A regional air-mobility programme needs a few two-seat amphibious electric multicopters for trial flights between quays, slipways and small fields. Each craft is built to order for one customer, who will want changes to cabin fittings and instruments. It takes off vertically from land or sheltered fresh water, carries two people, and lands on either. On the ground it stands on a wheeled cradle, supplied with it, that two people can push.

Visitors and trainees will sit in it, so no single fault in a rotor or its supply may bring it down. It lives with rain, spray and wet grass, and is lashed down when parked outside. One person must be able to exchange its energy store by hand, with no lift.

This is a premium product. Low mass and safety matter more than price, but tooling must suit very small numbers.

The maker is a light-aircraft and boat workshop with sheet-metal, welding, machining, laminating, plastics, printing, painting and wiring benches. Outside suppliers offer castings, forgings, tubes, electronics, plating and aircraft fittings.

| Need | Target or limit |
|---|---|
| Yearly volume | 2 craft, each with its cradle |
| Payload | 160 kg, two people |
| Take-off mass | 650 kg at most |
| Cradle mass | 135 kg at most |
| Cruise | 70 km/h |
| Hover | at least 7 minutes, fully loaded |
| One rotor or its supply lost | stays level and lands under control |
| Landing | 1.7 m/s sink rate without damage |
| Afloat, two aboard | door openings at least 70 mm above still water |
| Flooded | does not sink |
| Crew restraint | 9 g forward |
| Parking bay, craft on cradle | 7 by 7 m, 2.7 m high |
| Lashing points | 300 N each |

# The design

**Lift, and what happens when some of it stops**

650 kg is 6.4 kN of weight. The case that sizes the rotors is the lost one. With four rotors, losing one leaves nothing to balance the rotor opposite. With six I can stop an opposite pair and still stand level on four. Eight would be gentler, but eight 1.85 m propellers with 100 mm between tips need a circle of 2.55 m radius. Even turned to its best angle, that craft is 6.56 m across and leaves 0.22 m to each wall of the bay, and it carries two more motors and controllers. I take six, on arms 60 degrees apart. The side rotors sit at 2150 mm radius, the front ones at 2420 and the rear ones at 2580. The discs then cover 6.15 by 6.18 m.

My mass list does not close at 650 kg. With crew, cables and paint I expect about 708 kg, so I size the drive for that: 6950 N, or 1158 N a rotor. Four rotors at 2000 N each give 8000 / 6950 = 1.15 times the weight. The two-bladed propellers are fixed in pitch, neighbours turn opposite ways, and all control comes from speed. At 70 km/h a drag area of about 1.5 m² costs some 350 N, which a lean of 3 degrees supplies. Tilting rotors or a pusher would be dead weight.

| Per rotor | Needs | Has |
|---|---|---|
| Hover torque | 98 N m at 1930 rpm | 110 N m rated |
| Torque with a pair stopped | about 147 N m | 170 N m peak |
| Current with a pair stopped | about 110 A | 120 A continuous, 200 A peak |

A gearbox would let the motor shrink, but it adds a part whose failure stops a rotor. I use direct-drive outrunners with bought stators and magnet rings. The shaft runs in two 6008 bearings. The lower one takes the thrust, and the upper one floats on a wave spring. With 1158 N of thrust and 300 N from the spring, an equivalent load of 1.5 × 1.46 = 2.2 kN on a 17 kN bearing gives about 4000 hours.

One common battery would be lighter in cables, but one fault would stop everything. Six separate 4 kWh packs each feed one rotor. Each is split into halves of about 13 kg, which one person can lift in through the left door. The lower half stands on rails, and the upper one plugs onto it. Hover draws 98 N m × 202 rad/s = 19.8 kW at each shaft, or about 128 kW from the packs in all. With 70% of 24 kWh used, that lasts 7.9 minutes.

**Carrying 2 kN at the end of a long arm**

The bay takes the whole craft, so the arms need no folding joint. Each is a bought carbon tube, tapering from 154 to 130 mm with a 2.5 mm wall. It slips over a sleeve on an aluminium root tube and is held by 16 screws. Where the root tube ends on a rear arm, 2000 N × 1.47 m = 2.9 kN m gives about 65 MPa in the carbon.

At the hub the root tubes are bonded into milled saddles between two 6 mm plates, 150 mm apart. Saddles and bolts alone would let the plates rack. Two 6 mm cheeks per arm therefore key into both plates with five tenons an edge. A rear arm brings about 3.9 kN m after its own weight is taken off. Over 156 mm that is 25 kN on ten tenon faces of 6 by 6 mm, or 69 MPa.

**A boat with a truss inside**

Separate floats under a cabin would be a second set of shells. I make the body itself the boat, 1214 mm wide, with a sponson each side against heel. The shells are carbon fabric and epoxy on a foam core, 3 mm thick and 1.5 kg/m². Solid glass laminate of that thickness would weigh over 5 kg/m². At two craft a year they are laid over plugs by hand. So the roof splits behind the side arms to leave its plug, and the mouldings join on bonded laps, with a glass tape laid inside across that split.

Thin shells cannot take the hub's bolts. Two welded 6061 trusses carry the cabin, and hang from the hub on four M12 bolts. I estimate that full pitch control pulls 10 kN at a front bolt. Cantilevered from the post, 361 mm away, the 40 × 80 × 3 mm roof beam would see 259 MPa, too much beside a weld. A knee brace ends 50 mm from the bolt and brings the beam down to 36 MPa. The knee pulls its post forward with 6.9 kN, so two diagonals and a pack stay meet the post at that height.

**Wheels that also go in the water**

Two tyres on short oleos stand in closed wells in the sponsons, and a swivelling nose wheel carries the bow. A main leg absorbs 7.5 kN × (50/2 + 30) mm = 412 J. Both main legs hang on an 80 × 120 × 3 mm cross beam. Through its bolt holes, 7.5 kN × 769 mm gives 161 MPa. That suits unwelded 6061-T6 but not a welded joint, so the beam is bolted and bonded. It passes the hull with 10 mm of room inside a soft seal, because it bends on landing. Foam, about 320 litres, fills the bilges and the sponsons' legs.

**Getting in**

A door hinged at its front edge would swing beside people on the cradle's steps. Gull-wing doors leave the side open for crew and packs, and stop at 73 degrees, about 65 mm under the side arm. A 400 N gas strut has a lever of 100 mm with the door open, so it holds with 40 N m. Shut, the lever is 6 mm, and the door stays down.

**Cables**

Each pack's power pair and a data lead from the flight computer climb behind the cabin to the hub, run inside the arm and come out beside the controller. Three 12 V lanes each serve two opposite rotors. The stop switch breaks the packs' contactor coils by wire, with no software between.

**Cradle**

The cradle is welded from 5 mm steel plates, 4 mm at the sides and rear, laser-cut with large windows and edged in rubber where the craft rests. Four 300 kg castors share about 850 kg.

**Building and servicing it**

The frame is welded in a jig and bonded into the hull, and the bilges are foamed. Cross beam, seats and canopy follow, then the roof with the hub inside it. Glazing, sponsons, main wheels and doors come next, and the craft is set in its cradle. Arms arrive complete with motor and controller, slide on and are screwed fast. Packs go in after that, and propellers last. A tail hatch reaches fans and pump, and covers behind the seats reach packs and avionics.

**Check against the brief**

- Volume: met; plugs, laser cutting and short machining runs suit two a year.
- Payload 160 kg: two seats take 80 kg each, but only at the excess take-off mass below. Held to 650 kg, the craft would carry at most 94 kg once the changes below are in, so missed.
- Take-off mass: missed, about 708 kg against 650. No cheap cut finds 58 kg, and the changes below add at least 8 kg, in foam. Will the buyer accept 716 kg or a little more, or less payload?
- Cradle: not shown, about 133 kg by sum against 135. In 5 mm plate throughout it would weigh 144 kg; sides and rear of 4 mm save a fifth of their 57 kg, and 144 - 11 = 133. Weld metal, paint and the plates' thickness tolerance aren't in that sum, and can use up the 2 kg. To be weighed; if it is over, the windows must grow.
- Cruise: to be tested.
- Hover: 7.8 minutes by sum at 716 kg; to be tested.
- Rotor lost: 1.14 times the weight by sum at 716 kg, and less with the load off centre; to be tested. The craft may turn slowly, and must land at once.
- Sink rate: about 1.9 m/s by sum; to be drop-tested.
- Door openings: I estimate a waterline near 800 mm against an opening that starts at 877, so 77 mm. That is a thin margin, and the craft may sit some 5 degrees down by the stern; to be tested. An open door ships water from about 8 degrees of heel, so this is a craft for calm water. Raising the openings' lower edges by 60 mm gives 137 mm and about 13 degrees. Sills and latches must follow, and the canopy's edge must be redrawn at the openings' front corners.
- Flooded: missed with two aboard. Foam, packs and structure at best float the empty craft; to be tested. To carry two people and the 6 kg that splitting adds to the packs, with 70 kg or a tenth of the craft in reserve, it needs (160 + 6 + 70) / 0.968 = 244 litres more foam, which adds 8 kg. Room for it must be proved in the sponsons' tops, the bow and the tail.
- 9 g: a seat rail sees about 236 MPa through its bolt hole (1.9 kN down and 1.9 kN forward, 170 mm out). That is close to yield in 6061-T6, so the rails are anodised 7075-T6, which yields near 460 MPa; to be tested.
- Bay: met, 6.15 by 6.18 m and 2.36 m high.
- Lashing: about 130 MPa in the lug at 300 N, if half its base shares the load; to be tested.
- Packs changed by one person, cradle pushed by two: to be tried, with 13 kg a half pack and about 680 kg on the castors. At arm's length behind the seats a whole pack of 25 kg may be dropped, so each comes in halves.
- Rain, spray and wet grass: not shown. Door seals, hatch gasket, motor drains and sealed plugs are drawn; a finished craft must be hosed down and run wet.
- Changes to cabin and instruments: met for seats, which are bolted to rails, and for displays on 75 mm VESA holes. Other instruments need their holes cut before the panel is welded to the dash.

Two more faults stay open. The arms have a bending mode estimated at 81 to 93 Hz, and at full speed the blades pass at 85 Hz. That is clear of hover's 64 Hz, but not of a landing with a rotor out. To lift this mode well above 85 Hz, the carbon tubes and the aluminium root tubes, which are softer still, must both be stiffer; a shaken arm must show how much. It must also find a lay-up whose twist, now estimated at 38 to 51 Hz, misses the 39 to 43 turns a second (2350 to 2550 rpm) of that landing. At peak thrust the rear arms also flex through their 3 mm of room and bear on the roof's mouths. Those mouths need more room, found by loading an arm to 2000 N.

The model that follows doesn't yet have the added foam, the higher door openings, the stiffer arms or the wider mouths. They and the buyer's answer on mass hold up its release.

design.py (build123d, millimetres) builds the pieces and their assembly, and ends with product, the parts list, where each made piece names the folder of its shop programs. Part 1 of 5:

FILE: design.py
"""Two-seat amphibious hexacopter on its ground cradle. The nose points to -y; the craft's left is +x."""
import math
from functools import cache

from build123d import *


CLEAR = {3: 3.4, 4: 4.5, 5: 5.5, 6: 6.6, 8: 9, 12: 13.5, 22: 22.4, 40: 40.5}  # clearance holes
WASHER = {5: (5.3, 1.2), 8: (8.4, 2)}  # hole and thickness
LEAD = 0.5  # lead-in chamfer
SUNK_HEAD = 8.96  # ISO 10642 M4
RISING = (Align.CENTER, Align.CENTER, Align.MIN)
HANGING = (Align.CENTER, Align.CENTER, Align.MAX)

# ---- Body lines: height, nose y, tail y, half width, y of the widest place, fullness fore and aft
WATERLINES = [
    (420, -1480, -850, 122, -1220, 2.2, 1.8),  # the keel rises aft of the bow pad, to clear the ground at full stroke
    (470, -1515, 330, 190, -1080, 2.2, 2.0),
    (550, -1570, 720, 350, -700, 2.0, 2.3),
    (640, -1630, 970, 480, -560, 2.0, 2.6),
    (750, -1700, 1105, 540, -520, 2.2, 2.8),
    (880, -1770, 1175, 572, -500, 2.25, 3.0),
    (1000, -1815, 1200, 593, -500, 2.25, 3.0),
    (1130, -1830, 1210, 607, -500, 2.25, 3.0),
    (1300, -1750, 1208, 607, -480, 2.3, 3.0),
    (1500, -1535, 1200, 584, -450, 2.4, 3.0),
    (1690, -1245, 1180, 520, -400, 2.4, 3.0),
    (1820, -1045, 1150, 455, -350, 2.35, 3.1),
    (1930, -920, 1105, 405, -280, 2.35, 3.2),
    (2040, -815, 1020, 360, -200, 2.4, 3.3),
    (2150, -690, 840, 290, -130, 2.4, 3.0),
    (2230, -500, 580, 180, -70, 2.3, 2.5),
    (2266, -290, 330, 80, -20, 2.1, 2.1),
    (2275, -110, 120, 20, 0, 2.0, 2.0),
]
KEEL_Z, CHINE_Z, ROOF_Z = WATERLINES[0][0], 1105, 1815
# Every moulding is a sandwich of 1.5 kg/m2: two plies of 200 g/m2 carbon-epoxy prepreg on each side of a 2 mm foam core.
SKIN, BOND = 3, 0.1
LAP, JOGGLE, JOGGLE_RAMP = 30, SKIN + BOND, 12  # a moulding steps in behind its neighbour, and is bonded over the lap
TONGUE = [(340, CHINE_Z), (460, CHINE_Z), (400, CHINE_Z + 2 * LAP, 10)]  # leads the cabin shell onto the hull
ROOF_SEAM_Y = 260  # roof fairing and cabin shell meet behind the side arms, so that each leaves its plug
BUTT = 0.5  # filled gap between the edges of two mouldings
PANE, PANE_LAP, PANE_GAP = SKIN, 15, 2  # flush glazing, its lap on the liner, the sealed gap round it; the elastic bed is not drawn
TAPE_T, TAPE_LAP, TAPE_DENSITY = 0.5, 25, 0.0017  # wet-laid glass angles tie plates to the skin: each leg, and g/mm3
PANE_FOOT = 4  # a pane's deepest corner is flattened to stand on the router
FAR = 2500

# ---- Side outlines: y, z, corner radius
BELT = [(-1860, 1112), (-1780, 1048, 400), (-1500, 964, 3500), (-1125, 895), (625, 1490)]  # lower edge of the canopy, peaked at the nose
CANOPY = [*BELT, (585, ROOF_Z, 170), (BELT[0][0], ROOF_Z)]
BROW_Z = 1752
DOOR = [(-1070, 880, 25), (150, 880, 200), (150, 1770, 60), (-770, 1770, 60)]
DOOR_GAP, SEAL, SEAL_BEAD, SEAL_LAP = 3, 3, 1.3, (-8, -2, 15)  # the shut door presses the bead flat: 30% of squeeze
SEAL_WALL, SEAL_HOLLOW = 0.8, 2  # the bead is hollow, so that a hand on the handle can press it
QUARTER_WINDOW = [(-1165, 1000, 40), (-1650, 1105, 35), (-965, 1545, 25)]
WINDSCREEN = [(-2000, 1245), (-1625, 1245, 40), (-1330, 1465, 900), (-940, 1640, 80), (-890, BROW_Z), (-2000, BROW_Z)]
SCREEN_AT, SCREEN_RAKE, SCREEN_DEPTH = (0, -1450, 1500), 31, 300
HATCH_Z, HATCH_SIZE, HATCH_NUT_D = 1400, (480, 586, 40), 7  # hatch to fans and pump in the tail
GASKET, GASKET_T, HATCH_GAP = ((442, 552, 12), (422, 532, 3)), 1.5, 1  # the nuts' flanges stop the hatch at a third of squeeze
HATCH_INSET = JOGGLE - HATCH_GAP  # it lies in the skin, on a frame behind it and on the hull's joggle
HATCH_SCREWS = [(side * x, HATCH_Z + z) for side in (-1, 1) for x, z in ((80, -281), (227, -200), (227, 0), (227, 200), (80, 281))]
VENT_ZS, VENT_XS, VENT_HOLE, HOOD, GRILLE = (1560, 1250), (-100, 0, 100), 89, (320, 124, 50), (3, 14)  # the bay's air inlet and outlet
CHARGE_Z, CHARGE_WAY = 1745, 68  # charge inlet in the tail
CAMERA_Y, CAMERA_Z = -675, 2160
SPIGOT = (8, 6, 7)  # keeps rain out of the camera's cable way: radius, root radius, height
OUTLET_Z = 1000  # bilge outlet in the tail
PAD_Y, PAD_SIZE = -1260, (230, 420, 20)  # rubber fender under the bow, for beaching

# ---- Sponson sections: inner x, z, outer x, z, nose y, tail y
SPONSON = [
    (280, 700, 280, 1400, 20, 1120),
    (450, 765, 450, 1270, 90, 1060),
    (560, 805, 570, 1165, 170, 1050),
    (640, 815, 680, 1100, 250, 1070),
    (700, 803, 800, 1066, 285, 1110),
    (745, 782, 960, 1055, 270, 1190),
    (775, 762, 1100, 1030, 245, 1250),
    (800, 742, 1180, 955, 240, 1270),
    (820, 718, 1196, 870, 245, 1270),
    (845, 682, 1168, 750, 280, 1230),
    (884, 592, 1104, 592, 390, 1110),
]
SPONSON_HEEL = [(3, 2, 4), (5, 5, 8), (6, 9, 14)]  # the leg rounds off into its sole: drop, and how far in across and along
SPONSON_FLANGE = [(158, 830, 100), (480, 720, 400), (960, 720, 200), (1115, 900, 200), (1115, 1250, 220), (520, 1250, 400), (158, 1080, 100)]  # laps on the body
SPONSON_ROOT_X = 640  # the flange is trimmed inboard of this
GEAR_X, GEAR_Y, AXLE_Z = 994, 750, 526
SOLE_Z, BOOT_DEPTH, BOOT_WALL, BOOT_GAP = SPONSON[-1][1] - SPONSON_HEEL[-1][0], 84, 3, 1
BOOT_RIM, BOOT_SOLE, BOOT_SLOT = (110, 350), (94, 270), (142, 292, 30)
BOOT_Z, BOSS_Y, BOSS_D = SOLE_Z - BOOT_GAP - BOOT_DEPTH, 170, 16  # the boot unscrews from two bosses of the well to free the axle
TYRE_D, TYRE_W, FORK_GAP, FORK_T, FORK_WEB, FORK_TOP = 280, 126, 132, 8, (130, 12), 688
AXLE_SEAT_D, AXLE_SEAT_DEPTH = 24, 2  # spot faces for the axle bolt's head and nut
AXLE_SEAT = FORK_GAP / 2 + FORK_T - AXLE_SEAT_DEPTH
# The beam then bends 13 mm at the oleo and 4 mm at the hull, clear of every moulding, and the boots stay 22 mm off the ground
OLEO_D, OLEO_ROD_D, OLEO_STROKE, OLEO_FOOT, OLEO_GLAND, OLEO_SCREWS, OLEO_BOLT_X = 50, 36, 30, (70, 12), (72, 18), 36, 45
WELL, WELL_WALL, WELL_TOP, WELL_LAP = (160, 300, 40), 2.5, 746, 15  # closed wheel well
OLEO_WAY, GAITER_T, NUT_PLATE_T = (128, 150, 30), 2, 12  # a rubber diaphragm shuts the well round the oleo
SPAR, SPAR_H, SPAR_WALL, SPAR_Z, SPAR_L, SPAR_BOLT_Z, SPAR_PLAY = 80, 120, 3, 940, 2120, 40, 10  # cross beam
SPAR_SECTION = [(GEAR_Y + y * SPAR / 2, SPAR_Z + z * SPAR_H / 2) for y, z in ((-1, -1), (1, -1), (1, 1), (-1, 1))]
# The nose wheel swivels in a round well behind the fender, under a beam of the frame
NOSE_Y, NOSE_WHEEL, NOSE_HEIGHT, NOSE_WELL_R, NOSE_PAD, NOSE_PAD_T = -1100, (160, 48), 195, 130, 150, 12
# Its oleo and tyre take the same sink rate at 13 kN, with fender and keel off the ground
NOSE_STROKE, NOSE_PISTON, NOSE_BARREL_TOP = 45, (42, 72, 30), 686  # the piston's diameter, its height over the swivel, its length
NOSE_BEAM_W, NOSE_BEAM_H, NOSE_BEAM_WALL, NOSE_BARREL_WAY = 80, 50, 5, OLEO_D + 1
NOSE_DRUM_R, NOSE_DRUM_CORNER, NOSE_DRUM_FLARE, NOSE_FLANGE_R = 126, 12, (24, 26), 167
# Poured resin foams rigid in the bilges and the sponsons' legs, so that a leak below the waterline finds no room
FOAM_DENSITY, POUR_D, BILGE_W, LEG_FOAM_Z = 32e-6, 24, 140, 850  # g/mm3, pouring holes, the channel left along the keel, the level in the legs

# ---- Frame
PLATE, FLOOR_Z, FLOOR_NOSE = 1.5, 700, -1420
BOW_Y, MID_Y, MAIN_Y, REAR_Y = -1270, -560, 200, GEAR_Y + SPAR / 2
KEEL_SLOT_Z, SLOT_PLAY, STAND_OFF_Z = 560, 0.2, 1000  # above this the frames stand off the skin, to pass its laps
BEAM_X, BEAM_W, BEAM_WALL = 225, 40, 2
REAR_POST_WALL = 5  # the rear posts take the cross beam's twist; no weld lies on them within 100 mm of the beam
FLOOR_BEAM_H, ROOF_BEAM_H, ROOF_BEAM_WALL, ROOF_BEAM_NOSE, ROOF_BOLT_Y = 60, 80, 3, -490, 160
ROOF_SLEEVE, ROOF_PAD_T = (20, 3), 6
NOSE_BEAM_Z, NOSE_BEAM_L = FLOOR_Z - FLOOR_BEAM_H - NOSE_BEAM_H, 2 * BEAM_X + BEAM_W
NOSE_WELL_TOP = NOSE_BEAM_Z - NOSE_PAD_T
BEAM_TAIL = REAR_Y + PLATE + BEAM_W
POST_YS = (MAIN_Y + PLATE + BEAM_W / 2, BEAM_TAIL - BEAM_W / 2)
FLOOR_BEAM_L, ROOF_BEAM_L = BEAM_TAIL - BOW_Y - PLATE, BEAM_TAIL - ROOF_BEAM_NOSE
BRACE_W, KNEE_Y = 30, -110
BAY_ROOF_Z, BAFFLE_Z, BAFFLE_T = 1865, 1390, 1
LIMBER_X, LIMBER_R, STRAINER_SIZE = 35, 16, (68, 70, 30)
SUMP_AT, SUMP_D, SUMP_COVER_D = (95, 70), 130, 170  # hand hole over the strainer
# The packs and the avionics open to the cabin: each opening's middle and height, and its rows of screws
SERVICE_WAYS, SERVICE_W, SERVICE_LAP = {"packs": (1150, 730, (-330, -110, 110, 330)), "avionics": (1664, 190, (-65, 65))}, 366, (22, 13)
COVER_SCREWS = {name: [(side * (SERVICE_W + SERVICE_LAP[0]) / 2, middle + z) for side in (1, -1) for z in rows] for name, (middle, _, rows) in SERVICE_WAYS.items()}
SERVICE_SCREWS = COVER_SCREWS["packs"] + COVER_SCREWS["avionics"]
SERVICE_GASKET_T = 1
RAIL_W, RAIL_T, PACK_RAIL = 30, 25, (25, 15, 490)
RAIL_TOP, PACK_Z = FLOOR_Z + PLATE + RAIL_T, FLOOR_Z + PLATE + PACK_RAIL[1]
SEAT_X, SEAT_Y, SEAT_RAKE, SEAT_FOOT_X, SEAT_FEET_Y = 245, -390, 18, 150, (-510, 90)
SEAT_RAIL_L, SEAT_RAIL_HOLES = 820, [a * SEAT_X + b * SEAT_FOOT_X for a in (1, -1) for b in (1, -1)]
# Six packs, each a lower and an upper half, stand on pegs in two rows; one plate over their top pegs holds them all
PACK, PACK_XS, BAY_Y, PACK_ROW, PACK_FOOT_Y, PACK_PEG_Y, PEG = (120, 205, 650), (134, 0, -134), 475, 122, 80, 89, (8, 10)
PACK_TOP = PACK_Z + PACK[2]
PACK_CLAMP, PACK_SCREW_X, STAY_T = (350, 90, 6), 160, 12
SHELF_Z, SHELF_RAIL, SHELF_RAIL_Y = 1560, (20, 15), MAIN_Y + PLATE + 10
SHELF_X, SHELF_RAIL_L = BEAM_X - (BEAM_W + SHELF_RAIL[0]) / 2, REAR_Y - SHELF_RAIL_Y
# From the seat's back at shoulder height it is 470 to the stick's grip, 690 to the stop switch and 740 to the key
CONSOLE_Y, CONSOLE_H, CONSOLE_TOP, CONSOLE_SCREW_X, STOP_Y, KEY_Y = -680, 315, 9, 58, -195, -245
STICK_SCREW_Y, STICK_PIVOT, CLIMB_WHEEL, CLIMB_WHEEL_AT = 36, 22, (10, 8), (0, 14, 160)
DASH_Z, DASH_Y, PANEL_SIZE, PANEL_RAKE, VESA = 1225, -1330, (560, 220, 2), 20, 75  # VESA 75
ANTENNA_Y, GUSSET_X, GUSSET_SIZE, DASH_ARC = -1480, 260, (320, 190), (-152, -28)

# ---- Electrics
AVIONICS_Y, AVIONICS_SIZE, AVIONICS_SCREW_Y = 420, (406, 340, 2), 110
UNIT_Y, UNIT_LUG = 88, 65
COMPUTER_X, COMPUTER_SIZE, AUX_X, AUX_SIZE, CONVERTER_XS, CONVERTER_SIZE = -40, (110, 110, 35), -145, (70, 110, 90), (165, 110, 55), (50, 110, 30)
BOARD_XS, BOARD_Y, BOARD_SIZE, BOARD_HOLES, STANDOFF = (120, 0, -120), -100, (116, 76, 1.6), (106, 66), 8
BOARD_PLUGS = {name: (x, 20) for name, x in (("switches", -50), ("battery", -38), ("pump", -28), ("computer", -15), ("front pack", 0), ("rear pack", 13),
                                             ("converter", 26), ("first outlet", 38), ("second outlet", 49))}
BOARD_COVER, BOARD_COVER_WALL, BOARD_COVER_SCREWS, LEAD_SEAL, LEAD_Z = (372, 96, 56), 2, (358, 114), (352, 48, 6), 40
FAN, FAN_X, FAN_Z, FAN_HOLES = (120, 120, 38), 67, 1150, 105  # behind the gaps between the packs
BAFFLE_LEADS = [(x, REAR_Y + 22) for x in (155, -150, -175)]  # to the fans and the pump
PUMP_Z, PUMP_FOOT, PUMP_SCREW_X = 1050, 32, 72

# ---- Rotors: name, bearing of the arm, radius, angle of the blades, hand (1 anticlockwise from above)
ROTORS = [("front left", -60, 2420, 45, 1), ("left", 0, 2150, 89, -1), ("rear left", 60, 2580, 130, 1),
          ("rear right", 120, 2580, 50, -1), ("right", 180, 2150, 95, 1), ("front right", 240, 2420, 131, -1)]
ARM_Z, FAIRING_ROTORS, TAIL_ROTORS = 2040, (0, 1), (2,)

# ---- Hub
HUB_T, HUB_GAP = 6, 150
HUB_Z = ARM_Z - HUB_GAP / 2 - HUB_T
POST_TOP = HUB_Z - ROOF_BEAM_H
HUB_CORNERS = [(288, 305, 20), (118, 402, 20)]
NODE_Z = PACK_TOP - STAY_T / 2
# Each side of the frame is a truss. A brace runs between two points (y, z), each on a face with that normal.
# Full pitch control pulls 10 kN at a front roof bolt: 60 MPa in the knee's welds, 36 MPa in the roof beam
BRACES = {"knee": ((MAIN_Y + PLATE, NODE_Z), (1, 0), (KNEE_Y, POST_TOP), (0, 1)),
          "upper": ((POST_YS[0] + BEAM_W / 2, NODE_Z + 35), (1, 0), (REAR_Y + PLATE, BAY_ROOF_Z - 35), (1, 0)),
          "lower": ((POST_YS[0] + BEAM_W / 2, NODE_Z - 35), (1, 0), (REAR_Y + PLATE, FLOOR_Z + 35), (1, 0))}
ROOT_D, ROOT_WALL, ROOT_END, ROOT_BORE = 130, 3, -1470, 130.3  # precision drawn tube, bonded into its saddles and its sleeve
SADDLE_W, SADDLE_T, SADDLE_BOLT, SPLIT = 172, 20, 76, 1
SADDLE_RADII = {"side": (65, 265), "corner": (185, 385)}
ROOT_START = 20  # how far a root tube reaches past its inner saddle
CHEEK_T, CHEEK_TAB, CHEEK_TABS = 6, 20, (-72, -36, 0, 36, 72)  # two cheeks key each arm's 3.9 kN m into the plates, at 70 MPa on their tenons
CHEEK_Y = (SADDLE_W + CHEEK_T) / 2 + BOND
CROSS_SLEEVE = (12, 1.5)
CLINCH = {4: (5.4, 7.9, 2), 5: (6.4, 8.7, 2), 8: (10.5, 12.7, 5.5), 12: (17, 20.6, 8.5)}  # hole, body, height of a self-clinching nut

# ---- Arm: x outward from the motor's axis, z from the tube's axis
# The fibres lie mostly along the tube (E 120 GPa, G 9 GPa). The arms then twist at 38 to 51 Hz and bend at 7 to 10 and 81 to 93 Hz,
# clear of the rotors' 32 turns and 64 blades a second in hover
ARM_WALL, ARM_ROOT_D, ARM_TIP_D, CARBON_DENSITY = 2.5, 154, 130, 0.00158  # the wall, and g/mm3
ARM_ROOT, TAPER, ARM_TIP = -1690, (-1450, -580), 105
COLLAR_LAPS, COLLAR_PLAY, COLLAR_SEAT = (42, 10, 10, 10, 10, 42), 3, 7  # in hover the arm flexes without bearing on the mouth of its shoulder
SHOULDER_R, SHOULDER_CONE, SHOULDER_SPREAD = ARM_ROOT_D / 2 + COLLAR_PLAY + SKIN, 9, 85  # the roof flows out to each arm
ROOT_SCREW_XS, SLEEVE_ANGLES = (-1630, -1594, -1520, -1484), (45, 135, 225, 315)
SLEEVE_X, SLEEVE_LIP, SLEEVE_RIB, SLEEVE_WEB = -1646, 4, 12, 2
CLAMP_AF, CLAMP_BORE, CLAMP_SCREW_XS = 148, ARM_TIP_D + 0.2, (-75, -35, 35, 75)
DECK = CLAMP_AF / 2
CLAMP_WINDOWS = {"upper": [(-42, 60), (42, 60)], "lower": [(0, 116)]}  # middle and length
WINDOW_W, WINDOW_R, CLAMP_WINDOW_DEPTH = 38, 9, 14
SCALLOP_L, SCALLOP_Z = 14, -44  # the clamp is cut back under its inboard end
NUT_BAR = (12, 8, 174)
PEDESTAL_SCREWS = [(x, y) for x in (-24, 24) for y in (-22, 22)]
LUG_SIZE, LUG_T, LUG_CORNER, LUG_SCREWS, LUG_EYE, LUG_EYE_D = (150, 60, 24), 2, 10, [(50, 14), (-50, -14)], (40, 16), 6
BAND_X, BAND_W, BAND_D, BAND_BOLT, BAND_EAR = -495, 25, 144, 82, 10
TRAY_T, TRAY_SCREW_X, TRAY_SCREW_Y = 3, -85, 20
CONTROLLER_X, CONTROLLER_SIZE, CONTROLLER_FEET, CONTROLLER_LIFT = -325, (250, 120, 85), (210, 96), 11
GROMMET_X, GROMMET_D = -552, 34
CAP_FACE, CAP_WALL, CAP_SCREW_Y = 142, 4, 69.5

# ---- Motor: half sections as (radius, z)
MOUNT_Z, MOUNT_PCD, MOUNT_T, MOUNT_BOLTS = 145, 130, 10, 8
BASE_TOP, CORE_Z, CORE_TOP, FLANGE_Z, FLANGE_TOP, BELL_TOP, PROP_Z = 157, 171, 221, 242, 254, 248, 266
# 6008-2RS C3. The cap clamps the lower one, which takes the thrust both ways; the upper one floats on a wave spring
BEARING_BORE, BEARING_D, BEARING_W, BEARING_ZS, SPRING_H = 40, 68, 15, (160, 206), 3
SHAFT_R, STATOR_SEAT_R, STATOR_R, RING_R, AIR_GAP = BEARING_BORE / 2, 85, 120, 129, 1
JOURNAL_R, SEAT_R = (BEARING_BORE + 0.01) / 2, (BEARING_D + 0.01) / 2  # k5 and H6
LINER_R, LINER_GRIP, LINER_FLANGE = 36, 0.045, (39, 3)  # the steel liner is shrunk in, and stays tight to 120 C; its seats are sized last, by grinding in the carrier
CAP_R, CAP_Z, CAP_FLOOR, CAP_PCD = 53, 140, 5.5, 92
LOCKNUT_H, LOCK_WASHER_T, KEYWAY = 9, 1.25, (6, 17.3)  # KM8 and MB8; the keyway's width, and its floor from the axis
SLOTS, POLES = 36, 42
SHAFT_END, SHAFT_TOP, SHAFT_BORE, RELIEF = 149, 296, 28, (18.8, 158, 161)
VENTS, VENT_R, VENT_D = 18, 102, 20
BELL_R, BELL_SEAM, BELL_SEAM_ZS = 134, (2, 0.6), (167, 226)  # the seams of the drum's end rings are turned into one bell
BALANCE_SCREWS, BALANCE_Z = 12, 234  # washers under these trim the rotor
PEDESTAL_WINDOW, PEDESTAL_WINDOW_Z = (44, 32, 9), 111
CARRIER_POCKETS, POCKET_DRAIN_D, PEDESTAL_DRAIN = 4, 4, (72, 20)  # rain and spray run out of the carrier's pockets, and off the sides of the tip clamp
SENSOR_MAGNET, SENSOR_THREAD, MAGNET_Z = (10, 3), (12, 1), 147
# The aluminium holder keeps the magnet 9 mm from the shaft's steel
HOLDER_OUTSIDE = [(16, MAGNET_Z), (16, SHAFT_END), (SHAFT_BORE / 2 - 0.05, SHAFT_END), (SHAFT_BORE / 2 - 0.05, 159 - LEAD), (SHAFT_BORE / 2 - 0.05 - LEAD, 159)]
PEDESTAL_OUTSIDE = [(50 - LEAD, DECK), (50, DECK + LEAD), (50, 131), (54, MOUNT_Z - MOUNT_T), (86, MOUNT_Z - MOUNT_T), (86, MOUNT_Z - LEAD), (86 - LEAD, MOUNT_Z)]
PEDESTAL_INSIDE = [(20, DECK), (20, DECK + MOUNT_T), (42, DECK + MOUNT_T), (42, CAP_Z - 0.3), (CAP_R, CAP_Z - 0.3), (CAP_R, MOUNT_Z - LEAD), (CAP_R + LEAD, MOUNT_Z)]
BEARING_CAP_OUTSIDE = [(CAP_R - 0.03 - LEAD, CAP_Z), (CAP_R - 0.03, CAP_Z + LEAD), (CAP_R - 0.03, MOUNT_Z - 0.1), (SEAT_R - 0.03, MOUNT_Z - 0.1),
                       (SEAT_R - 0.03, BEARING_ZS[0] - LEAD), (SEAT_R - 0.03 - LEAD, BEARING_ZS[0])]
BEARING_CAP_INSIDE = [(SENSOR_THREAD[0] / 2, CAP_Z), (SENSOR_THREAD[0] / 2, CAP_Z + CAP_FLOOR), (31.5, CAP_Z + CAP_FLOOR), (31.5, BEARING_ZS[0])]
LINER_OUTSIDE = [(LINER_FLANGE[0], MOUNT_Z), (LINER_FLANGE[0], MOUNT_Z + LINER_FLANGE[1]), (LINER_R + LINER_GRIP, MOUNT_Z + LINER_FLANGE[1]),
                 (LINER_R + LINER_GRIP, CORE_TOP - 2), (LINER_R - LEAD, CORE_TOP)]
LINER_INSIDE = [(SEAT_R + LEAD, MOUNT_Z), (SEAT_R, MOUNT_Z + LEAD), (SEAT_R, BEARING_ZS[0] + BEARING_W), (31.5, BEARING_ZS[0] + BEARING_W),
                (31.5, BEARING_ZS[1] - SPRING_H), (SEAT_R, BEARING_ZS[1] - SPRING_H), (SEAT_R, CORE_TOP - LEAD), (SEAT_R + LEAD, CORE_TOP)]
CARRIER_OUTSIDE = [(116, MOUNT_Z), (128, 154), (128, BASE_TOP), (89, BASE_TOP), (89, CORE_Z), (STATOR_SEAT_R - 0.03, CORE_Z),
                   (STATOR_SEAT_R - 0.03, CORE_TOP - 1), (STATOR_SEAT_R - 1.03, CORE_TOP)]
CARRIER_INSIDE = [(LINER_FLANGE[0] + LEAD, MOUNT_Z), (LINER_FLANGE[0] + LEAD, MOUNT_Z + LINER_FLANGE[1]), (LINER_R + LEAD, MOUNT_Z + LINER_FLANGE[1]),
                  (LINER_R, MOUNT_Z + LINER_FLANGE[1] + LEAD), (LINER_R, CORE_TOP)]
SHAFT_OUTSIDE = [(SHAFT_R - 1, SHAFT_END), (JOURNAL_R, SHAFT_END + 1), (JOURNAL_R, CORE_TOP), (24, CORE_TOP), (24, FLANGE_Z - 4), (28, FLANGE_Z), (50, FLANGE_Z),
                 (50, FLANGE_TOP - 1), (49, FLANGE_TOP), (SHAFT_R - 0.02, FLANGE_TOP), (SHAFT_R - 0.02, SHAFT_TOP - 1), (SHAFT_R - 1.02, SHAFT_TOP)]
BELL_OUTSIDE = [(132, 160), (BELL_R, 162), (BELL_R, 240), (126, BELL_TOP), (70, BELL_TOP), (67, BELL_TOP + 3), (67, PROP_Z - 1), (66, PROP_Z)]
BELL_INSIDE = [(RING_R + 1.03, 160), (RING_R + 0.03, 161), (RING_R + 0.03, CORE_TOP), (128, CORE_TOP), (128, 238), (124, 242), (51, 242), (51, FLANGE_TOP),
               (SHAFT_R + 1, FLANGE_TOP), (SHAFT_R, FLANGE_TOP + 1), (SHAFT_R, PROP_Z)]
SPACER = (20.1, 24, BEARING_ZS[1] - BEARING_ZS[0] - BEARING_W)

# ---- Propeller: radius, chord, thickness, pitch angle, sweep back, rise
PROP_HUB_D, PROP_HUB_H, PROP_PCD, PROP_PLATE_T = 104, 40, 75, 6  # six M8 on a 75 circle
BLADE = [(20, 84, 36, 0, 0, 0), (70, 92, 34, 5, 0, 1), (140, 132, 26, 18, 8, 2), (230, 172, 20, 22, 16, 0), (400, 152, 15, 16, 12, 2),
         (600, 116, 10, 12, 7, 4), (780, 82, 7, 9, 7, 5), (870, 58, 5, 8, 14, 5), (910, 34, 3.5, 7, 24, 5), (925, 10, 2, 7, 34, 5)]

# ---- Doors
PIVOT_X, PIVOT_Z, DOOR_SWING = 395, 1805, 73
HINGE_YS, HINGE_T, BRIDGE_T, ANCHOR_T, PIN_D, PIN_THREAD = (-472, -32), 12, 12, 15, 10, (8, 13)
HINGE_PIN_L, HINGE_WASHER, STRUT_PIN_L, STRUT_EYE_W = 16, (10.5, 20, 1.6), 12, 10  # 0.8 of end play at a hinge, 2 at a strut's eye
DOOR_FRAME = [(-1036, 908, 65), (128, 908, 180), (128, 1712, 65), (-765, 1712, 65)]  # outside of the door's closed box frame
FRAME_W, FRAME_DEPTH, FRAME_CORNER, WAIST_LAP, RIB_T = 50, 65, 8, 20, 4
FOOT_Z, HEAD_Z = DOOR_FRAME[0][1] + FRAME_W, DOOR_FRAME[2][1] - FRAME_W  # its inner faces
INSERT_D, INSERT_FLANGE = 12, (17, 1.5)  # threaded inserts pass right through the frame
HINGE_FOOT, HINGE_W, HINGE_SCREW_XS = HEAD_Z - PIVOT_Z, 30, (78, 96)
# The gas strut's lever is 100 with the door open and 6 with it shut, so the unlatched door stays down by its weight
STRUT_PIN, STRUT_ANCHOR, STRUT_BARREL = (-99, -12), (70, 1780), 160
HANDLE_Y, HANDLE_Z, CAM_DEPTH, CAM_T, CAM_L, CAM_TAIL = -583, 1035, 78, 6, 195, 95
GUIDE_SPAN, GUIDE_W, GUIDE_SCREW_X = 200, 22, 544  # backs the cam close above the sill
BUFFER_Y, BUFFER_T = -340, 20  # stops the shut door
SILL_Z, SILL_W, SILL_YS, SILL_CATCH = 856, 40, (-1000, -100), [(110, 5), (25, 0), (-25, 0), (-110, 5)]

# ---- Cradle
CRADLE_X, CRADLE_YS, CRADLE_Z, CRADLE_T, CRADLE_SIDE_TOP, LINER = 800, (-1270, 200, 400, 925), 190, 5, 470, 6
CRADLE_SIDE_T = 4  # sides and rear
CRADLE_TOPS, BOW_NOTCH, CROSS_PLATE_Y, ARCH_X = (665, 615, 715), (93, 300), -570, 570
CRADLE_HOLES = [(475, 617), (475, 553), (405, 605), (345, 560), (252, 474), (242, 385), (172, 385), (242, 290), (172, 290)]
SIDE_SLOT_YS = (-990, -820, -650, -280, -110, 60, 540, 690, 840)
STEP_Y, STEP_SIZE = CROSS_PLATE_Y, (235, 640)
CASTOR_PAD, CASTOR_PAD_T, CASTOR_BOLTS, CASTOR_D, CASTOR_TRAIL, CASTOR_PLATE_T = 120, 10, 90, 150, 40, 6
CASTOR_TOP = CRADLE_Z - CASTOR_PAD_T
KINGPIN = [(14, -25), (14, -21.1), (8, -21.1), (8, -14), (36, -14), (36, -CASTOR_PLATE_T)]
CASTORS = [(side * (CRADLE_X - CASTOR_PAD / 2), y, turn) for y, turns in ((CRADLE_YS[0] + CASTOR_PAD / 2, (-8, -25)), (CRADLE_YS[3] + CRADLE_T - CASTOR_PAD / 2, (0, 0)))
           for side, turn in zip((1, -1), turns)]


# ======== Drawing aids
def outline(corners, grow=0):
    """A face through corners (u, v) or (u, v, radius), grown all round."""
    points, turns = [Vector(*c[:2]) for c in corners], []
    for k, (corner, p) in enumerate(zip(corners, points)):
        a, b = (points[k - 1] - p).normalized(), (points[(k + 1) % len(points)] - p).normalized()
        half, r = math.radians(a.get_angle(b)) / 2, sum(corner[2:])
        turns.append((p + a * (r / math.tan(half)), p + (a + b).normalized() * (r / math.sin(half) - r), p + b * (r / math.tan(half))) if r else (p,))
    edges = [Edge.make_line(turns[k - 1][-1], t[0]) for k, t in enumerate(turns)] + [Edge.make_three_point_arc(*t) for t in turns if len(t) > 1]
    face = Face(Wire(edges).offset_2d(grow, Kind.INTERSECTION) if grow else Wire(edges))
    return face if face.normal_at().Z > 0 else -face


def faired_face(*runs):
    """A face bounded by a fair curve through each run of points, and straight lines from run to run."""
    curves = [Edge.make_spline([Vector(*p) for p in run]) for run in runs if len(run) > 1]
    face = Face(Wire(curves + [Edge.make_line(runs[k - 1][-1], run[0]) for k, run in enumerate(runs)]))
    return face if face.normal_at().Z > 0 else -face


def opposite(points):
    return [(-p[0], *p[1:]) for p in reversed(points)]


def faired(rows, section, count):
    """Sections at even steps, on curves that pass through the rows and never overshoot them."""
    steps = [sum((p - q).length for p, q in zip(section(*a), section(*b))) for a, b in zip(rows, rows[1:])]
    rates = [[(v - u) / h for u, v in zip(a, b)] for a, b, h in zip(rows, rows[1:], steps)]
    slopes = [rates[0], *([2 * p * q / (p + q) if p * q > 0 else 0 for p, q in zip(a, b)] for a, b in zip(rates, rates[1:])), rates[-1]]
    out = []
    for i in range(count):
        s, k = i * sum(steps) / (count - 1), 0
        while k < len(steps) - 1 and s > steps[k]:
            s, k = s - steps[k], k + 1
        t, h = s / steps[k], steps[k]
        out.append(section(*[(1 + 2 * t) * (1 - t) ** 2 * a + t * (1 - t) ** 2 * h * p + t * t * (3 - 2 * t) * b + t * t * (t - 1) * h * q
                             for a, b, p, q in zip(rows[k], rows[k + 1], slopes[k], slopes[k + 1])]))
    return out


def oval(fore=2.0, aft=2.0, count=24):
    """Points (across, along) round a unit oval from its tail; a fullness of 2 is a circle."""
    for k in range(count):
        s, c = math.sin(math.tau * k / count), math.cos(math.tau * k / count)
        n = aft if c > 0 else fore
        r = (abs(c) ** n + abs(s) ** n) ** (-1 / n)
        yield r * s, r * c


def inset_rings(rings, depth, ends):
    """The rings moved inward, square to their surface. The first and last stay flat, and move in by ends."""
    out = []
    for i, ring in enumerate(rings):
        before, after, moved = rings[max(i - 1, 0)], rings[min(i + 1, len(rings) - 1)], []
        flat = (ring[len(ring) // 2] - ring[0]).cross(ring[len(ring) // 4] - ring[0]).normalized()
        for k, p in enumerate(ring):
            along = after[k] - before[k]
            step = (ring[(k + 1) % len(ring)] - ring[k - 1]).cross(along).normalized() * depth
            if i in (0, len(rings) - 1):
                step += along * (((-ends if i else ends) - step.dot(flat)) / along.dot(flat))
            moved.append(p + step)
        out.append(moved)
    return out


def through(sections):
    """A solid lofted through closely spaced sections, each a loop of as many edges."""
    strips = [Face.make_surface_from_curves(a, b) for pair in zip(sections, sections[1:]) for a, b in zip(*pair)]
    caps = [Face(Wire(sections[k])) for k in (0, -1) if sections[0] is not sections[-1]]
    solid = Solid(Shell(strips + caps))
    return solid if solid.volume > 0 else Solid(solid.wrapped.Reversed())


def quarters(ring):
    """A fair curve round a ring of points, in four arcs."""
    n, p = len(ring) // 4, ring * 2
    slope = lambda k: ((p[k + 1] - p[k - 1]) * 8 - (p[k + 2] - p[k - 2])) / 12
    return [Edge.make_spline(p[k:k + n + 1], [slope(k), slope(k + n)], parameters=list(range(n + 1)), scale=False) for k in range(0, len(ring), n)]


def lofted(rings, endless=False):
    sections = [quarters(ring) for ring in rings]
    return through(sections + sections[:1] * endless)


def hollowed(outer, inner):
    """The wall between two lofted forms, open at their flat ends below the crown."""
    ends, mouths = (form.faces().filter_by(GeomType.PLANE).sort_by(Axis.Z)[:-1] for form in (outer, inner))
    rims = [Face(end.outer_wire(), [mouths.sort_by_distance(end.center())[0].outer_wire()]) for end in ends]
    solid = Solid(Shell([*(outer.faces() - ends), *(inner.faces() - mouths), *rims]))
    return solid if solid.volume > 0 else Solid(solid.wrapped.Reversed())


def waterline(z, nose, tail, half, widest, fore, aft):
    return [Vector(half * u, widest + v * (tail - widest if v > 0 else widest - nose), z) for u, v in oval(fore, aft)]


@cache
def body_rings(inset=0):
    return inset_rings(body_rings(), inset, inset) if inset else faired(WATERLINES, waterline, 120)


@cache
def body(inset=0):
    return lofted(body_rings(inset))


def body_wall(low, high, outer=0, inner=SKIN):
    """The wall between two insets of the body, reaching a little past the heights low and high."""
    rows = [k for k, ring in enumerate(body_rings()) if low - 60 < ring[0].Z < high + 60]
    rows = rows[::-1] if high > WATERLINES[-1][0] else rows
    return lofted([body_rings(outer)[k] for k in rows] + [body_rings(inner)[k] for k in reversed(rows)], endless=0 < rows[0] < len(body_rings()) - 1)


@cache
def body_strips(inset):
    return [(face, face.bounding_box(optimal=False)) for face in body(inset).faces()]


def on_body(start, way, inset=0):
    """Where a ray from inside meets the body, and the outward normal there."""
    start, way = Vector(start), Vector(way)
    skin = body(inset) if way.Z else Compound([face for face, box in body_strips(inset) if box.min.Z <= start.Z <= box.max.Z])
    point, normal = max(skin.find_intersection_points(Axis(start, way)), key=lambda hit: (hit[0] - start).dot(way))
    return point, normal * math.copysign(1, normal.dot(way))


def half_width(y, z, inset=SKIN + BOND):
    return on_body((0, y, z), (1, 0, 0), inset)[0].X


def stations(a, b, count):
    return [a + (b - a) * k / (count - 1) for k in range(count)]


def mirrored(part, plane=Plane.YZ):
    with BuildPart() as other:
        mirror(part, about=plane)
    return other.part


def turned(outside, inside=()):
    """A body of revolution about z between two half sections."""
    with BuildPart() as part:
        with BuildSketch(Plane.XZ):
            Polygon(*outside, *reversed(inside or [(0, outside[0][1]), (0, outside[-1][1])]), align=None)
        revolve(axis=Axis.Z)
    return part.part


def bush(inner, outer, length):
    """Outer and inner half section of a chamfered ring."""
    return [[(r + lead, 0), (r, LEAD), (r, length - LEAD), (r + lead, length)] for r, lead in ((outer, -LEAD), (inner, LEAD))]


def round_tube(d, wall, length):
    with BuildPart() as tube:
        Cylinder(d / 2, length, align=RISING)
        Hole(d / 2 - wall)
    return tube.part


def kidneys(inner, outer, count, spoke, corner):
    """The openings between the spokes of a wheel."""
    with BuildSketch() as sketch:
        Circle(outer)
        Circle(inner, mode=Mode.SUBTRACT)
        with PolarLocations(outer / 2, count):
            Rectangle(outer + spoke, spoke, mode=Mode.SUBTRACT)
        fillet(sketch.vertices(), corner)
    return sketch.sketch


def drills(holes):
    """Cylinders for holes given as (mouth, direction, diameter, depth)."""
    return [Solid.make_cylinder(d / 2, depth + 1, Plane(Vector(at) - Vector(way).normalized(), z_dir=way)) for at, way, d, depth in holes]


def across(y):
    """Stands a flat piece across the craft, its back face at y."""
    return Pos(0, y, 0) * Rot(90, 0, 0)


def lengthwise(x):
    """Stands a flat piece fore and aft, from x outward."""
    return Plane.YZ.offset(x).location


def grid(width, length):
    return [(a * width / 2, b * length / 2) for a in (1, -1) for b in (1, -1)]


def circle_of(diameter, count, start=0.0):
    return [(diameter / 2 * math.cos(a), diameter / 2 * math.sin(a)) for a in (math.tau * (k + start) / count for k in range(count))]


MOUNT_HOLES, PROP_HOLES, CAP_HOLES = circle_of(MOUNT_PCD, MOUNT_BOLTS, 0.5), circle_of(PROP_PCD, 6), circle_of(CAP_PCD, 4, 0.5)
UP, DOWN, FORE, AFT, LEFT, RIGHT = (0, 0, 1), (0, 0, -1), (0, -1, 0), (0, 1, 0), (1, 0, 0), (-1, 0, 0)


# ======== Skin
def zone(y0=-FAR, y1=FAR, z0=0, z1=FAR):
    return outline([(y0, z0), (y1, z0), (y1, z1), (y0, z1)])


def seen_within(side_view, wall, both=True):
    """What lies inside an outline seen from the side: right across, or on the left."""
    with BuildPart() as panel:
        with BuildSketch(Plane.YZ):
            add(side_view)
        extrude(amount=FAR, both=both)
        add(wall, mode=Mode.INTERSECT)
    return panel.part


def skin_panel(side_view, outer=0, inner=SKIN, both=False):
    box = side_view.bounding_box()
    return seen_within(side_view, body_wall(box.min.Y, box.max.Y, outer, inner), both)


@cache
def outlet_plane():
    point, normal = on_body((100, 0, OUTLET_Z), AFT)
    return Plane(point, z_dir=normal)


@cache
def charge_plane():
    point, normal = on_body((0, 0, CHARGE_Z), AFT, JOGGLE)
    return Plane(point, x_dir=LEFT, z_dir=(0, normal.Y, normal.Z))


@cache
def hatch_screw_planes():
    return [Plane(point, z_dir=normal) for point, normal in (on_body((x, 0, z), AFT, JOGGLE) for x, z in HATCH_SCREWS)]


def ring_at(z, inset):
    k = next(k for k, ring in enumerate(body_rings()) if ring[0].Z > z)
    low, high = body_rings()[k - 1][0].Z, body_rings()[k][0].Z
    return [p + (q - p) * ((z - low) / (high - low)) for p, q in zip(*body_rings(inset)[k - 1:k + 1])]


def rings_between(low, high, inset):
    return [ring for ring, outer in zip(body_rings(inset), body_rings()) if low + 2 < outer[0].Z < high - 2]


def hull_rings(inset):
    """The hull's lines, with the joggle that takes the cabin shell."""
    foot = CHINE_Z - JOGGLE_RAMP
    return [*rings_between(0, foot, inset), ring_at(foot, inset), ring_at(CHINE_Z, inset + JOGGLE), *rings_between(CHINE_Z, FAR, inset + JOGGLE)]


def hull_side_view():
    with BuildSketch() as side:
        add([zone(z1=CHINE_Z + LAP), outline(TONGUE)])
        add([outline(CANOPY, BUTT), outline(DOOR, DOOR_GAP), outline(SPAR_SECTION, SPAR_PLAY)], mode=Mode.SUBTRACT)
    return side.sketch


def skin_holes(planes, d):
    return [(plane.offset(2).origin, -plane.z_dir, d, 4 * SKIN) for plane in planes]


def hull_holes():
    in_lap = [plane for plane in hatch_screw_planes() if plane.origin.Z < CHINE_Z + LAP]
    return [*skin_holes([outlet_plane()], CLEAR[22]), *skin_holes(in_lap, HATCH_NUT_D)]


def make_hull():
    outer, inner = ([ring for ring in hull_rings(inset) if ring[0].Z < CHINE_Z + 4 * LAP] for inset in (0, SKIN))
    with BuildPart() as hull:
        add(seen_within(hull_side_view(), lofted(outer + inner[::-1])))
        add(drills(hull_holes()), mode=Mode.SUBTRACT)
        with Locations((0, NOSE_Y)):
            Cylinder(NOSE_WELL_R, NOSE_WELL_TOP, align=RISING, mode=Mode.SUBTRACT)
    return hull.part


def arm_way(bearing):
    return Vector(1, 0, 0).rotate(Axis.Z, bearing)


@cache
def camera_plane():
    point, normal = on_body((0, CAMERA_Y, ARM_Z), UP)
    return Plane(point, z_dir=normal)


def shoulder_mouth(rotor):
    _, bearing, radius, _, _ = ROTORS[rotor]
    return Plane(arm_way(bearing) * (radius + ARM_ROOT + COLLAR_LAPS[rotor]) + Vector(0, 0, ARM_Z), x_dir=arm_way(bearing + 90), z_dir=arm_way(bearing))


@cache
def shoulder_rings(rotor):
    """From the mouth along a cone, and round a wide blend into the roof."""
    mouth, curves = shoulder_mouth(rotor), []
    for u, v in oval(count=32):
        spoke = mouth.y_dir * v - mouth.x_dir * u
        lip, cone = mouth.origin + spoke * SHOULDER_R - mouth.z_dir * COLLAR_SEAT, spoke * math.tan(math.radians(SHOULDER_CONE)) - mouth.z_dir
        corner, normal = on_body(lip + cone * 500, -cone)
        spread = (cone - normal * cone.dot(normal) / 2 + spoke * 2).project_to_plane(Plane((0, 0, 0), z_dir=normal)).normalized() * SHOULDER_SPREAD
        foot, normal = on_body(corner + spread - normal * 100, normal)
        knee = lip + cone * (((foot - lip).dot(normal) + 4) / cone.dot(normal))
        foot -= normal * (SKIN / 3)
        curves.append([lip + mouth.z_dir * COLLAR_SEAT, *[lip * (1 - t) ** 2 + knee * (2 * t * (1 - t)) + foot * t ** 2 for t in stations(0, 1.055, 20)]])
    return [list(ring) for ring in zip(*curves)]


def shoulder(rotor, inset, stub):
    """An arm's root as a solid that reaches into the roof, and by stub beyond its mouth."""
    mouth, (first, *rest, _) = shoulder_mouth(rotor), inset_rings(shoulder_rings(rotor), inset, 0)
    root = [(p - mouth.origin) / 4 + (mouth.origin + Vector(0, 0, 2 * ARM_Z)) / 3 for p in first]
    return lofted([[p + mouth.z_dir * stub for p in first], *rest, root])


def camera_spigot(inset, stub):
    r, root, height = SPIGOT
    flare = [(r + root - (root + inset) * math.cos(a), 0.9 * root - (root + inset) * math.sin(a)) for a in stations(math.pi / 2, 0, 6)]
    return camera_plane().location * turned([*flare, (r - inset, height + stub)])


def cabin_form(rotors, inset, stub=0):
    """The body above the chine, with the shoulders of these left arms and of their twins."""
    left = [shoulder(rotor, inset, stub) for rotor in rotors]
    with BuildPart() as form:
        add(lofted([*rings_between(0, CHINE_Z, inset), ring_at(CHINE_Z, inset), *rings_between(CHINE_Z, FAR, inset)]))
        split(bisect_by=Plane.XY.offset(CHINE_Z - LAP))
        add([*left, *(root.mirror(Plane.YZ) for root in left), camera_spigot(inset, stub)])
    return form.part


def cabin_wall(rotors):
    return hollowed(cabin_form(rotors, 0), cabin_form(rotors, SKIN))


def fairing_side_view():
    return zone(y1=ROOF_SEAM_Y, z0=ROOF_Z + BUTT)


def cabin_side_view():
    with BuildSketch() as side:
        add(zone(z0=CHINE_Z + BUTT))
        add([zone(y1=DOOR[1][0] + DOOR_GAP), zone(y1=ROOF_SEAM_Y, z0=ROOF_Z), outline(CANOPY, BUTT)], mode=Mode.SUBTRACT)
    return side.sketch


def hatch_rear_view(grow=0):
    x, z = HATCH_SIZE[0] / 2, HATCH_SIZE[1] / 2
    half = [(x, HATCH_Z - z, 3), (x, HATCH_Z + z, HATCH_SIZE[2])]
    return outline(half + opposite(half), grow)


def hatchway(grow):
    """The opening for the hatch and the charge inlet, seen from astern."""
    with BuildSketch() as way:
        add([hatch_rear_view(grow), Pos(0, -LAP) * hatch_rear_view(grow)])
        with Locations((0, (HATCH_Z + CHARGE_Z) / 2)):
            SlotCenterToCenter(CHARGE_Z - HATCH_Z, CHARGE_WAY + 2 * grow, rotation=90)
    return way.sketch


def tail_panel(rear_view, outer, inner):
    with BuildPart() as panel:
        with BuildSketch(Plane.XZ):
            add(rear_view)
        extrude(amount=-FAR)
        add(body_wall(CHINE_Z, ROOF_Z, outer, inner), mode=Mode.INTERSECT)
    return panel.part


def make_roof_fairing():
    """The dome and the roots of the front and side arms, in one moulding."""
    return seen_within(fairing_side_view(), cabin_wall(FAIRING_ROTORS))

def make_cabin_shell():
    """The tail and the roots of the rear arms, in one moulding."""
    with BuildPart() as shell:
        add(seen_within(cabin_side_view(), cabin_wall(TAIL_ROTORS)))
        with BuildSketch(Plane.XZ.offset(-REAR_Y)):
            add(hatchway(PANE_GAP))
        extrude(amount=-FAR, mode=Mode.SUBTRACT)
    return shell.part


@cache
def make_seam_tape():
    """Joins roof fairing and cabin shell from inside, above the canopy's liner."""
    with BuildPart() as tape:
        with Locations((0, ROOF_SEAM_Y, BAY_ROOF_Z + 10)):
            Box(FAR, 2 * TAPE_LAP, FAR, align=RISING)
        add(body_wall(BAY_ROOF_Z, FAR, JOGGLE, JOGGLE + TAPE_T), mode=Mode.INTERSECT)
    return tape.part


def hatch_frame_view():
    return hatchway(LAP) - Pos(0, HATCH_Z) * RectangleRounded(*GASKET[1]) - zone(z1=CHINE_Z + LAP + BUTT)


def hatch_frame_holes():
    return skin_holes([plane for plane in hatch_screw_planes() if plane.origin.Z > CHINE_Z + LAP], HATCH_NUT_D) + skin_holes([charge_plane()], CLEAR[40])


def make_hatch_frame():
    view = hatch_frame_view()
    with BuildPart() as frame:
        add(tail_panel(view, JOGGLE, JOGGLE + SKIN))
        add(drills(hatch_frame_holes()), mode=Mode.SUBTRACT)
    return frame.part


def hatch_holes():
    vents = [((x, WATERLINES[7][2] + 10, z), FORE, VENT_HOLE, 50) for x in VENT_XS for z in VENT_ZS]
    return vents + skin_holes([plane.offset(HATCH_GAP + SKIN) for plane in hatch_screw_planes()], CLEAR[5])


def make_hatch():
    with BuildPart() as hatch:
        add(tail_panel(hatch_rear_view(), HATCH_INSET - SKIN, HATCH_INSET))
        add(drills(hatch_holes()), mode=Mode.SUBTRACT)
    return hatch.part


def vent_hood(z):
    """Open below through a grille; keeps rain, spray and fingers out of a row of vents."""
    width, height, depth = HOOD
    tail, low, high = round(on_body((0, 0, z), AFT)[0].Y), z - height / 2, z + height / 2
    with BuildPart() as hood:
        for wall, side, mode in ((0, 0, Mode.ADD), (2.5, 8, Mode.SUBTRACT)):
            with BuildSketch(Plane.YZ):
                add(outline([(tail - 40, low - wall), (tail + depth - wall, low - wall), (tail + depth - wall, high - side, 35), (tail - 40, high - side)]))
            extrude(amount=width / 2 - side, both=True, mode=mode)
        with BuildSketch(Plane.XY.offset(low)):
            add(zone(-width / 2, width / 2, tail - 40, tail + depth))
            with Locations((0, tail + depth / 2 + 2)), GridLocations(GRILLE[1], 0, width // GRILLE[1] - 1, 1):
                Rectangle(GRILLE[1] - GRILLE[0], depth - 12, mode=Mode.SUBTRACT)
        extrude(amount=4)
        add(body(HATCH_INSET - SKIN - BOND), mode=Mode.SUBTRACT)
    return hood.part


def make_inlet_hood():
    return vent_hood(VENT_ZS[0])


def make_outlet_hood():
    return vent_hood(VENT_ZS[1])


def make_hatch_gasket():
    with BuildSketch() as ring, Locations((0, HATCH_Z)):
        RectangleRounded(*GASKET[0])
        RectangleRounded(*GASKET[1], mode=Mode.SUBTRACT)
    return tail_panel(ring.sketch, JOGGLE - GASKET_T, JOGGLE)


def make_hatch_nut():
    return turned([(HATCH_NUT_D / 2, -17), (HATCH_NUT_D / 2, 0), (5, 0), (5, HATCH_GAP / 2), (3.2, HATCH_GAP)], [(0, -17), (0, -13), (2.5, -13), (2.5, HATCH_GAP)])


def make_collar_seal():
    """A sponge lip in a shoulder's mouth, drawn into the arm that squeezes it."""
    lip, bore = ARM_ROOT_D / 2 - 1, ARM_ROOT_D / 2 + COLLAR_PLAY
    return turned([(bore, -COLLAR_SEAT), (bore, 0), (bore + 3, 0), (bore + 3, 1.5)], [(lip, -COLLAR_SEAT), (lip, 1.5)])


def tape_section(corner, toe, inward):
    """An angle from the corner between a plate and the skin: one leg runs inward on the plate, the other along the skin to toe."""
    rise = (toe - corner) * (TAPE_T / TAPE_LAP)
    points = [corner, toe, toe + inward * TAPE_T, corner + rise + inward * TAPE_T, corner + rise + inward * TAPE_LAP, corner + inward * TAPE_LAP]
    return [Edge.make_line(points[k - 1], p) for k, p in enumerate(points)]


def frame_tape(y, top, liner_z=FAR):
    """Ties the aft face of a frame to the skin, stepping over the hull's joggle and onto the canopy's liner."""
    laps = [(CHINE_Z - JOGGLE_RAMP / 2, CHINE_Z + LAP + 1), (liner_z, FAR)]
    steps = [z for low, high in laps for z in (low - 8, low, high, high + 8) if z < top]
    heights = sorted(steps + [z for z in stations(FLOOR_Z + 10, top, 48) if all(abs(z - step) > 4 for step in steps)])
    depth = lambda z: SKIN + BOND + JOGGLE * any(low <= z <= high for low, high in laps)
    return through([tape_section(*[Vector(half_width(at, z, depth(z)), at, z) for at in (y, y + TAPE_LAP)], Vector(RIGHT)) for z in heights])


@cache
def make_bay_tape_left():
    return frame_tape(MAIN_Y + PLATE, ROOF_Z + LAP, min(v.Y for v in outline(CANOPY, LAP).outer_wire().intersect(Plane.YZ.offset(MAIN_Y))))


def make_bay_tape_right():
    return mirrored(make_bay_tape_left())


@cache
def make_tail_tape_left():
    return frame_tape(REAR_Y + PLATE, ROOF_Z)


def make_tail_tape_right():
    return mirrored(make_tail_tape_left())


@cache
def make_sill_tape_left():
    return through([tape_section(*[Vector(half_width(y, z), y, z) for z in (SILL_Z, SILL_Z - TAPE_LAP)], Vector(RIGHT)) for y in stations(*SILL_YS, 30)])


def make_sill_tape_right():
    return mirrored(make_sill_tape_left())


@cache
def make_bow_tape():
    """Ties the dash to the canopy's liner."""
    return through([tape_section(*[on_body((0, DASH_Y, z), arm_way(a), 2 * JOGGLE)[0] for z in (DASH_Z, DASH_Z - TAPE_LAP)], -arm_way(a)) for a in stations(*DASH_ARC, 60)])


SCREEN_PLACE = Pos(SCREEN_AT) * Rot(SCREEN_RAKE, 0, 0)


@cache
def windscreen_outline(grow=0):
    """The pane's edge, seen square to its rake."""
    edge = outline(WINDSCREEN, PANE_LAP + 5).outer_wire()
    low, high = WINDSCREEN[0][1] - PANE_LAP, WINDSCREEN[-1][1] + PANE_LAP
    sill = [on_body((x, 0, low), FORE)[0] for x in (0, 120, 230, 320)]
    pillar = [Vector(half_width(y, z, 0), y, z) for z in stations(low + 50, high - 70, 6) for y in [max(v.X for v in edge.intersect(Plane.XZ.offset(-z)))]]
    brow = [on_body((x, 0, high), FORE)[0] for x in (350, 250, 130, 0)]
    half = [tuple(Plane(SCREEN_PLACE).to_local_coords(p))[:2] for p in sill + pillar + brow]
    edge = Edge.make_spline([Vector(*p) for p in half + opposite(half[1:-1])], periodic=True)
    if grow:
        edge = Edge.make_spline([edge @ t + (edge % t).rotate(Axis.Z, -90) * grow for t in stations(0, 1, 121)[:-1]], periodic=True)
    return Face(Wire([edge]))


def canopy_side_view():
    with BuildSketch() as side:
        add(outline(CANOPY))
        add([outline(DOOR, DOOR_GAP), outline(QUARTER_WINDOW, PANE_LAP + PANE_GAP)], mode=Mode.SUBTRACT)
    return side.sketch


def make_canopy_frame():
    """Nose band, pillars, brow and door surrounds in one moulding, flush with the panes."""
    with BuildPart() as frame:
        add(skin_panel(canopy_side_view(), both=True))
        extrude(SCREEN_PLACE * windscreen_outline(PANE_GAP), amount=SCREEN_DEPTH, both=True, mode=Mode.SUBTRACT)
    return frame.part


def liner_side_view():
    with BuildSketch() as side:
        add(outline(CANOPY, LAP))
        add([outline(DOOR, SEAL_LAP[2] + 1), outline(QUARTER_WINDOW), outline(WINDSCREEN)], mode=Mode.SUBTRACT)
    return side.sketch


def make_canopy_liner():
    """The frame's inner skin: the rebates of the panes, and the laps under hull and cabin shell."""
    return skin_panel(liner_side_view(), JOGGLE, JOGGLE + SKIN, both=True)


def make_windscreen():
    with BuildPart() as pane:
        extrude(windscreen_outline(), amount=SCREEN_DEPTH, both=True)
        add(SCREEN_PLACE.inverse() * body_wall(WINDSCREEN[0][1] - 40, ROOF_Z, 0, PANE), mode=Mode.INTERSECT)
        split(bisect_by=Plane.XY.offset(round(pane.part.bounding_box().min.Z) + 2 * PANE_FOOT))
    return pane.part


def side_pane(side_view):
    with BuildPart() as pane:
        add(skin_panel(side_view, 0, PANE))
        split(bisect_by=Plane.YZ.offset(round(pane.part.bounding_box().min.X) + PANE_FOOT))
    return pane.part


@cache
def make_quarter_pane_left():
    return side_pane(outline(QUARTER_WINDOW, PANE_LAP))


def make_quarter_pane_right():
    return mirrored(make_quarter_pane_left())


def make_bow_pad():
    with BuildPart() as pad:
        with BuildSketch():
            Ellipse(PAD_SIZE[0] / 2, PAD_SIZE[1] / 2)
            add(zone(z0=NOSE_Y - NOSE_WELL_R - PAD_Y - 2), mode=Mode.SUBTRACT)
        extrude(amount=PAD_SIZE[2])
    return pad.part


# ======== Sponsons and landing gear
def sponson_section(x0, z0, x1, z1, nose, tail):
    return [Vector((x0 + x1) / 2 - (x1 - x0) / 2 * u, GEAR_Y + v * (tail - GEAR_Y if v > 0 else GEAR_Y - nose), (z0 + z1) / 2 - (z1 - z0) / 2 * u) for u, v in oval()]


@cache
def sponson_rings(inset=0):
    if inset:
        return inset_rings(sponson_rings(), inset, inset)
    x0, z, x1, _, nose, tail = SPONSON[-1]
    return faired(SPONSON, sponson_section, 64) + [sponson_section(x0 + a, z - drop, x1 - a, z - drop, nose + b, tail - b) for drop, a, b in SPONSON_HEEL]


@cache
def sponson_form(inset):
    """The sponson on the piece of the body's side that its flange covers."""
    with BuildPart() as form:
        with BuildSketch(Plane.YZ.offset(100 - inset)):
            add(outline(SPONSON_FLANGE, LAP + inset))
        extrude(amount=FAR)
        add(body(inset - JOGGLE), mode=Mode.INTERSECT)
        add(lofted(sponson_rings(inset)))
    return form.part


@cache
def make_sponson_left():
    """One seamless moulding from its root flange to its sole."""
    with BuildPart() as sponson:
        add(sponson_form(0))
        add(sponson_form(SKIN), mode=Mode.SUBTRACT)
        with BuildSketch(Plane.YZ):
            add(zone())
            add(outline(SPONSON_FLANGE), mode=Mode.SUBTRACT)
        extrude(amount=SPONSON_ROOT_X, mode=Mode.SUBTRACT)
        extrude(Pos(GEAR_X, GEAR_Y, SOLE_Z) * well_plan(WELL_WALL + 1), amount=2 * SKIN, both=True, mode=Mode.SUBTRACT)
    return sponson.part


def make_sponson_right():
    return mirrored(make_sponson_left())


def boot_rings(inset=0, top=BOOT_DEPTH):
    """The boot's sections from its sole at z = 0, round the heel, up to top."""
    heel = [(0, 12, 20), (0.6, 8, 14), (2.4, 4.5, 8.5), (5.4, 1.8, 4), (9, 0, 0)]  # height, and how far in across and along
    sizes = [(z, BOOT_SOLE[0] - a, BOOT_SOLE[1] - b) for z, a, b in heel]
    sizes += [(z, *(s + (r - s) * (z - 9) / (BOOT_DEPTH - 9) for s, r in zip(BOOT_SOLE, BOOT_RIM))) for z in stations(14, top, 8)]
    rings = [[Vector(a * u, b * v, z) for u, v in oval()] for z, a, b in sizes]
    return inset_rings(rings, inset, inset) if inset else rings


BOOT_HOLES = [((0, y, 0), UP, CLEAR[4], BOOT_WALL + 1) for y in (BOSS_Y, -BOSS_Y)]


def make_wheel_boot():
    with BuildPart() as boot:
        add(lofted(boot_rings()))
        add(lofted(boot_rings(BOOT_WALL, BOOT_DEPTH + 10)), mode=Mode.SUBTRACT)
        with BuildSketch():
            RectangleRounded(*BOOT_SLOT)
        extrude(amount=20, both=True, mode=Mode.SUBTRACT)
        add(drills(BOOT_HOLES), mode=Mode.SUBTRACT)
    return boot.part


def box_tube(width, height, wall, length, holes=()):
    with BuildPart() as tube:
        with BuildSketch():
            Rectangle(width, height)
            Rectangle(width - 2 * wall, height - 2 * wall, mode=Mode.SUBTRACT)
        extrude(amount=length)
        if holes:
            add(drills(holes), mode=Mode.SUBTRACT)
    return tube.part


SLEEVE_HOLE = CROSS_SLEEVE[0] + SLOT_PLAY
SPAR_BOLTS = [(x, SPAR_Z + z) for x, z in grid(2 * BEAM_X, 2 * SPAR_BOLT_Z)]


def both_walls(way, size, wall, holes):
    """Holes (place on the middle plane, diameter) through two walls of a box section."""
    return [(Vector(at) + Vector(way) * side * size / 2, Vector(way) * -side, d, wall) for at, d in holes for side in (1, -1)]


CROSS_BEAM_HOLES = (both_walls(LEFT, SPAR, SPAR_WALL, [((0, z - SPAR_Z, SPAR_L / 2 + x), SLEEVE_HOLE) for x, z in SPAR_BOLTS])
                    + both_walls(AFT, SPAR_H, SPAR_WALL, [((0, 0, SPAR_L / 2 + side * GEAR_X + x), d) for side in (1, -1)
                                                          for x, d in ((0, OLEO_D), (OLEO_BOLT_X, SLEEVE_HOLE), (-OLEO_BOLT_X, SLEEVE_HOLE))]))


def make_cross_beam():
    return box_tube(SPAR, SPAR_H, SPAR_WALL, SPAR_L, CROSS_BEAM_HOLES)


def make_beam_sleeve():
    """Dowels the cross beam to a post or an oleo, and takes the bolt's squeeze."""
    return round_tube(*CROSS_SLEEVE, SPAR + PLATE + BEAM_W)


OLEO_FLANGE, OLEO_PISTON = (2 * OLEO_BOLT_X + 26, 70, 20), (42, 100, 60)  # the piston's diameter, its height over the fork, its length
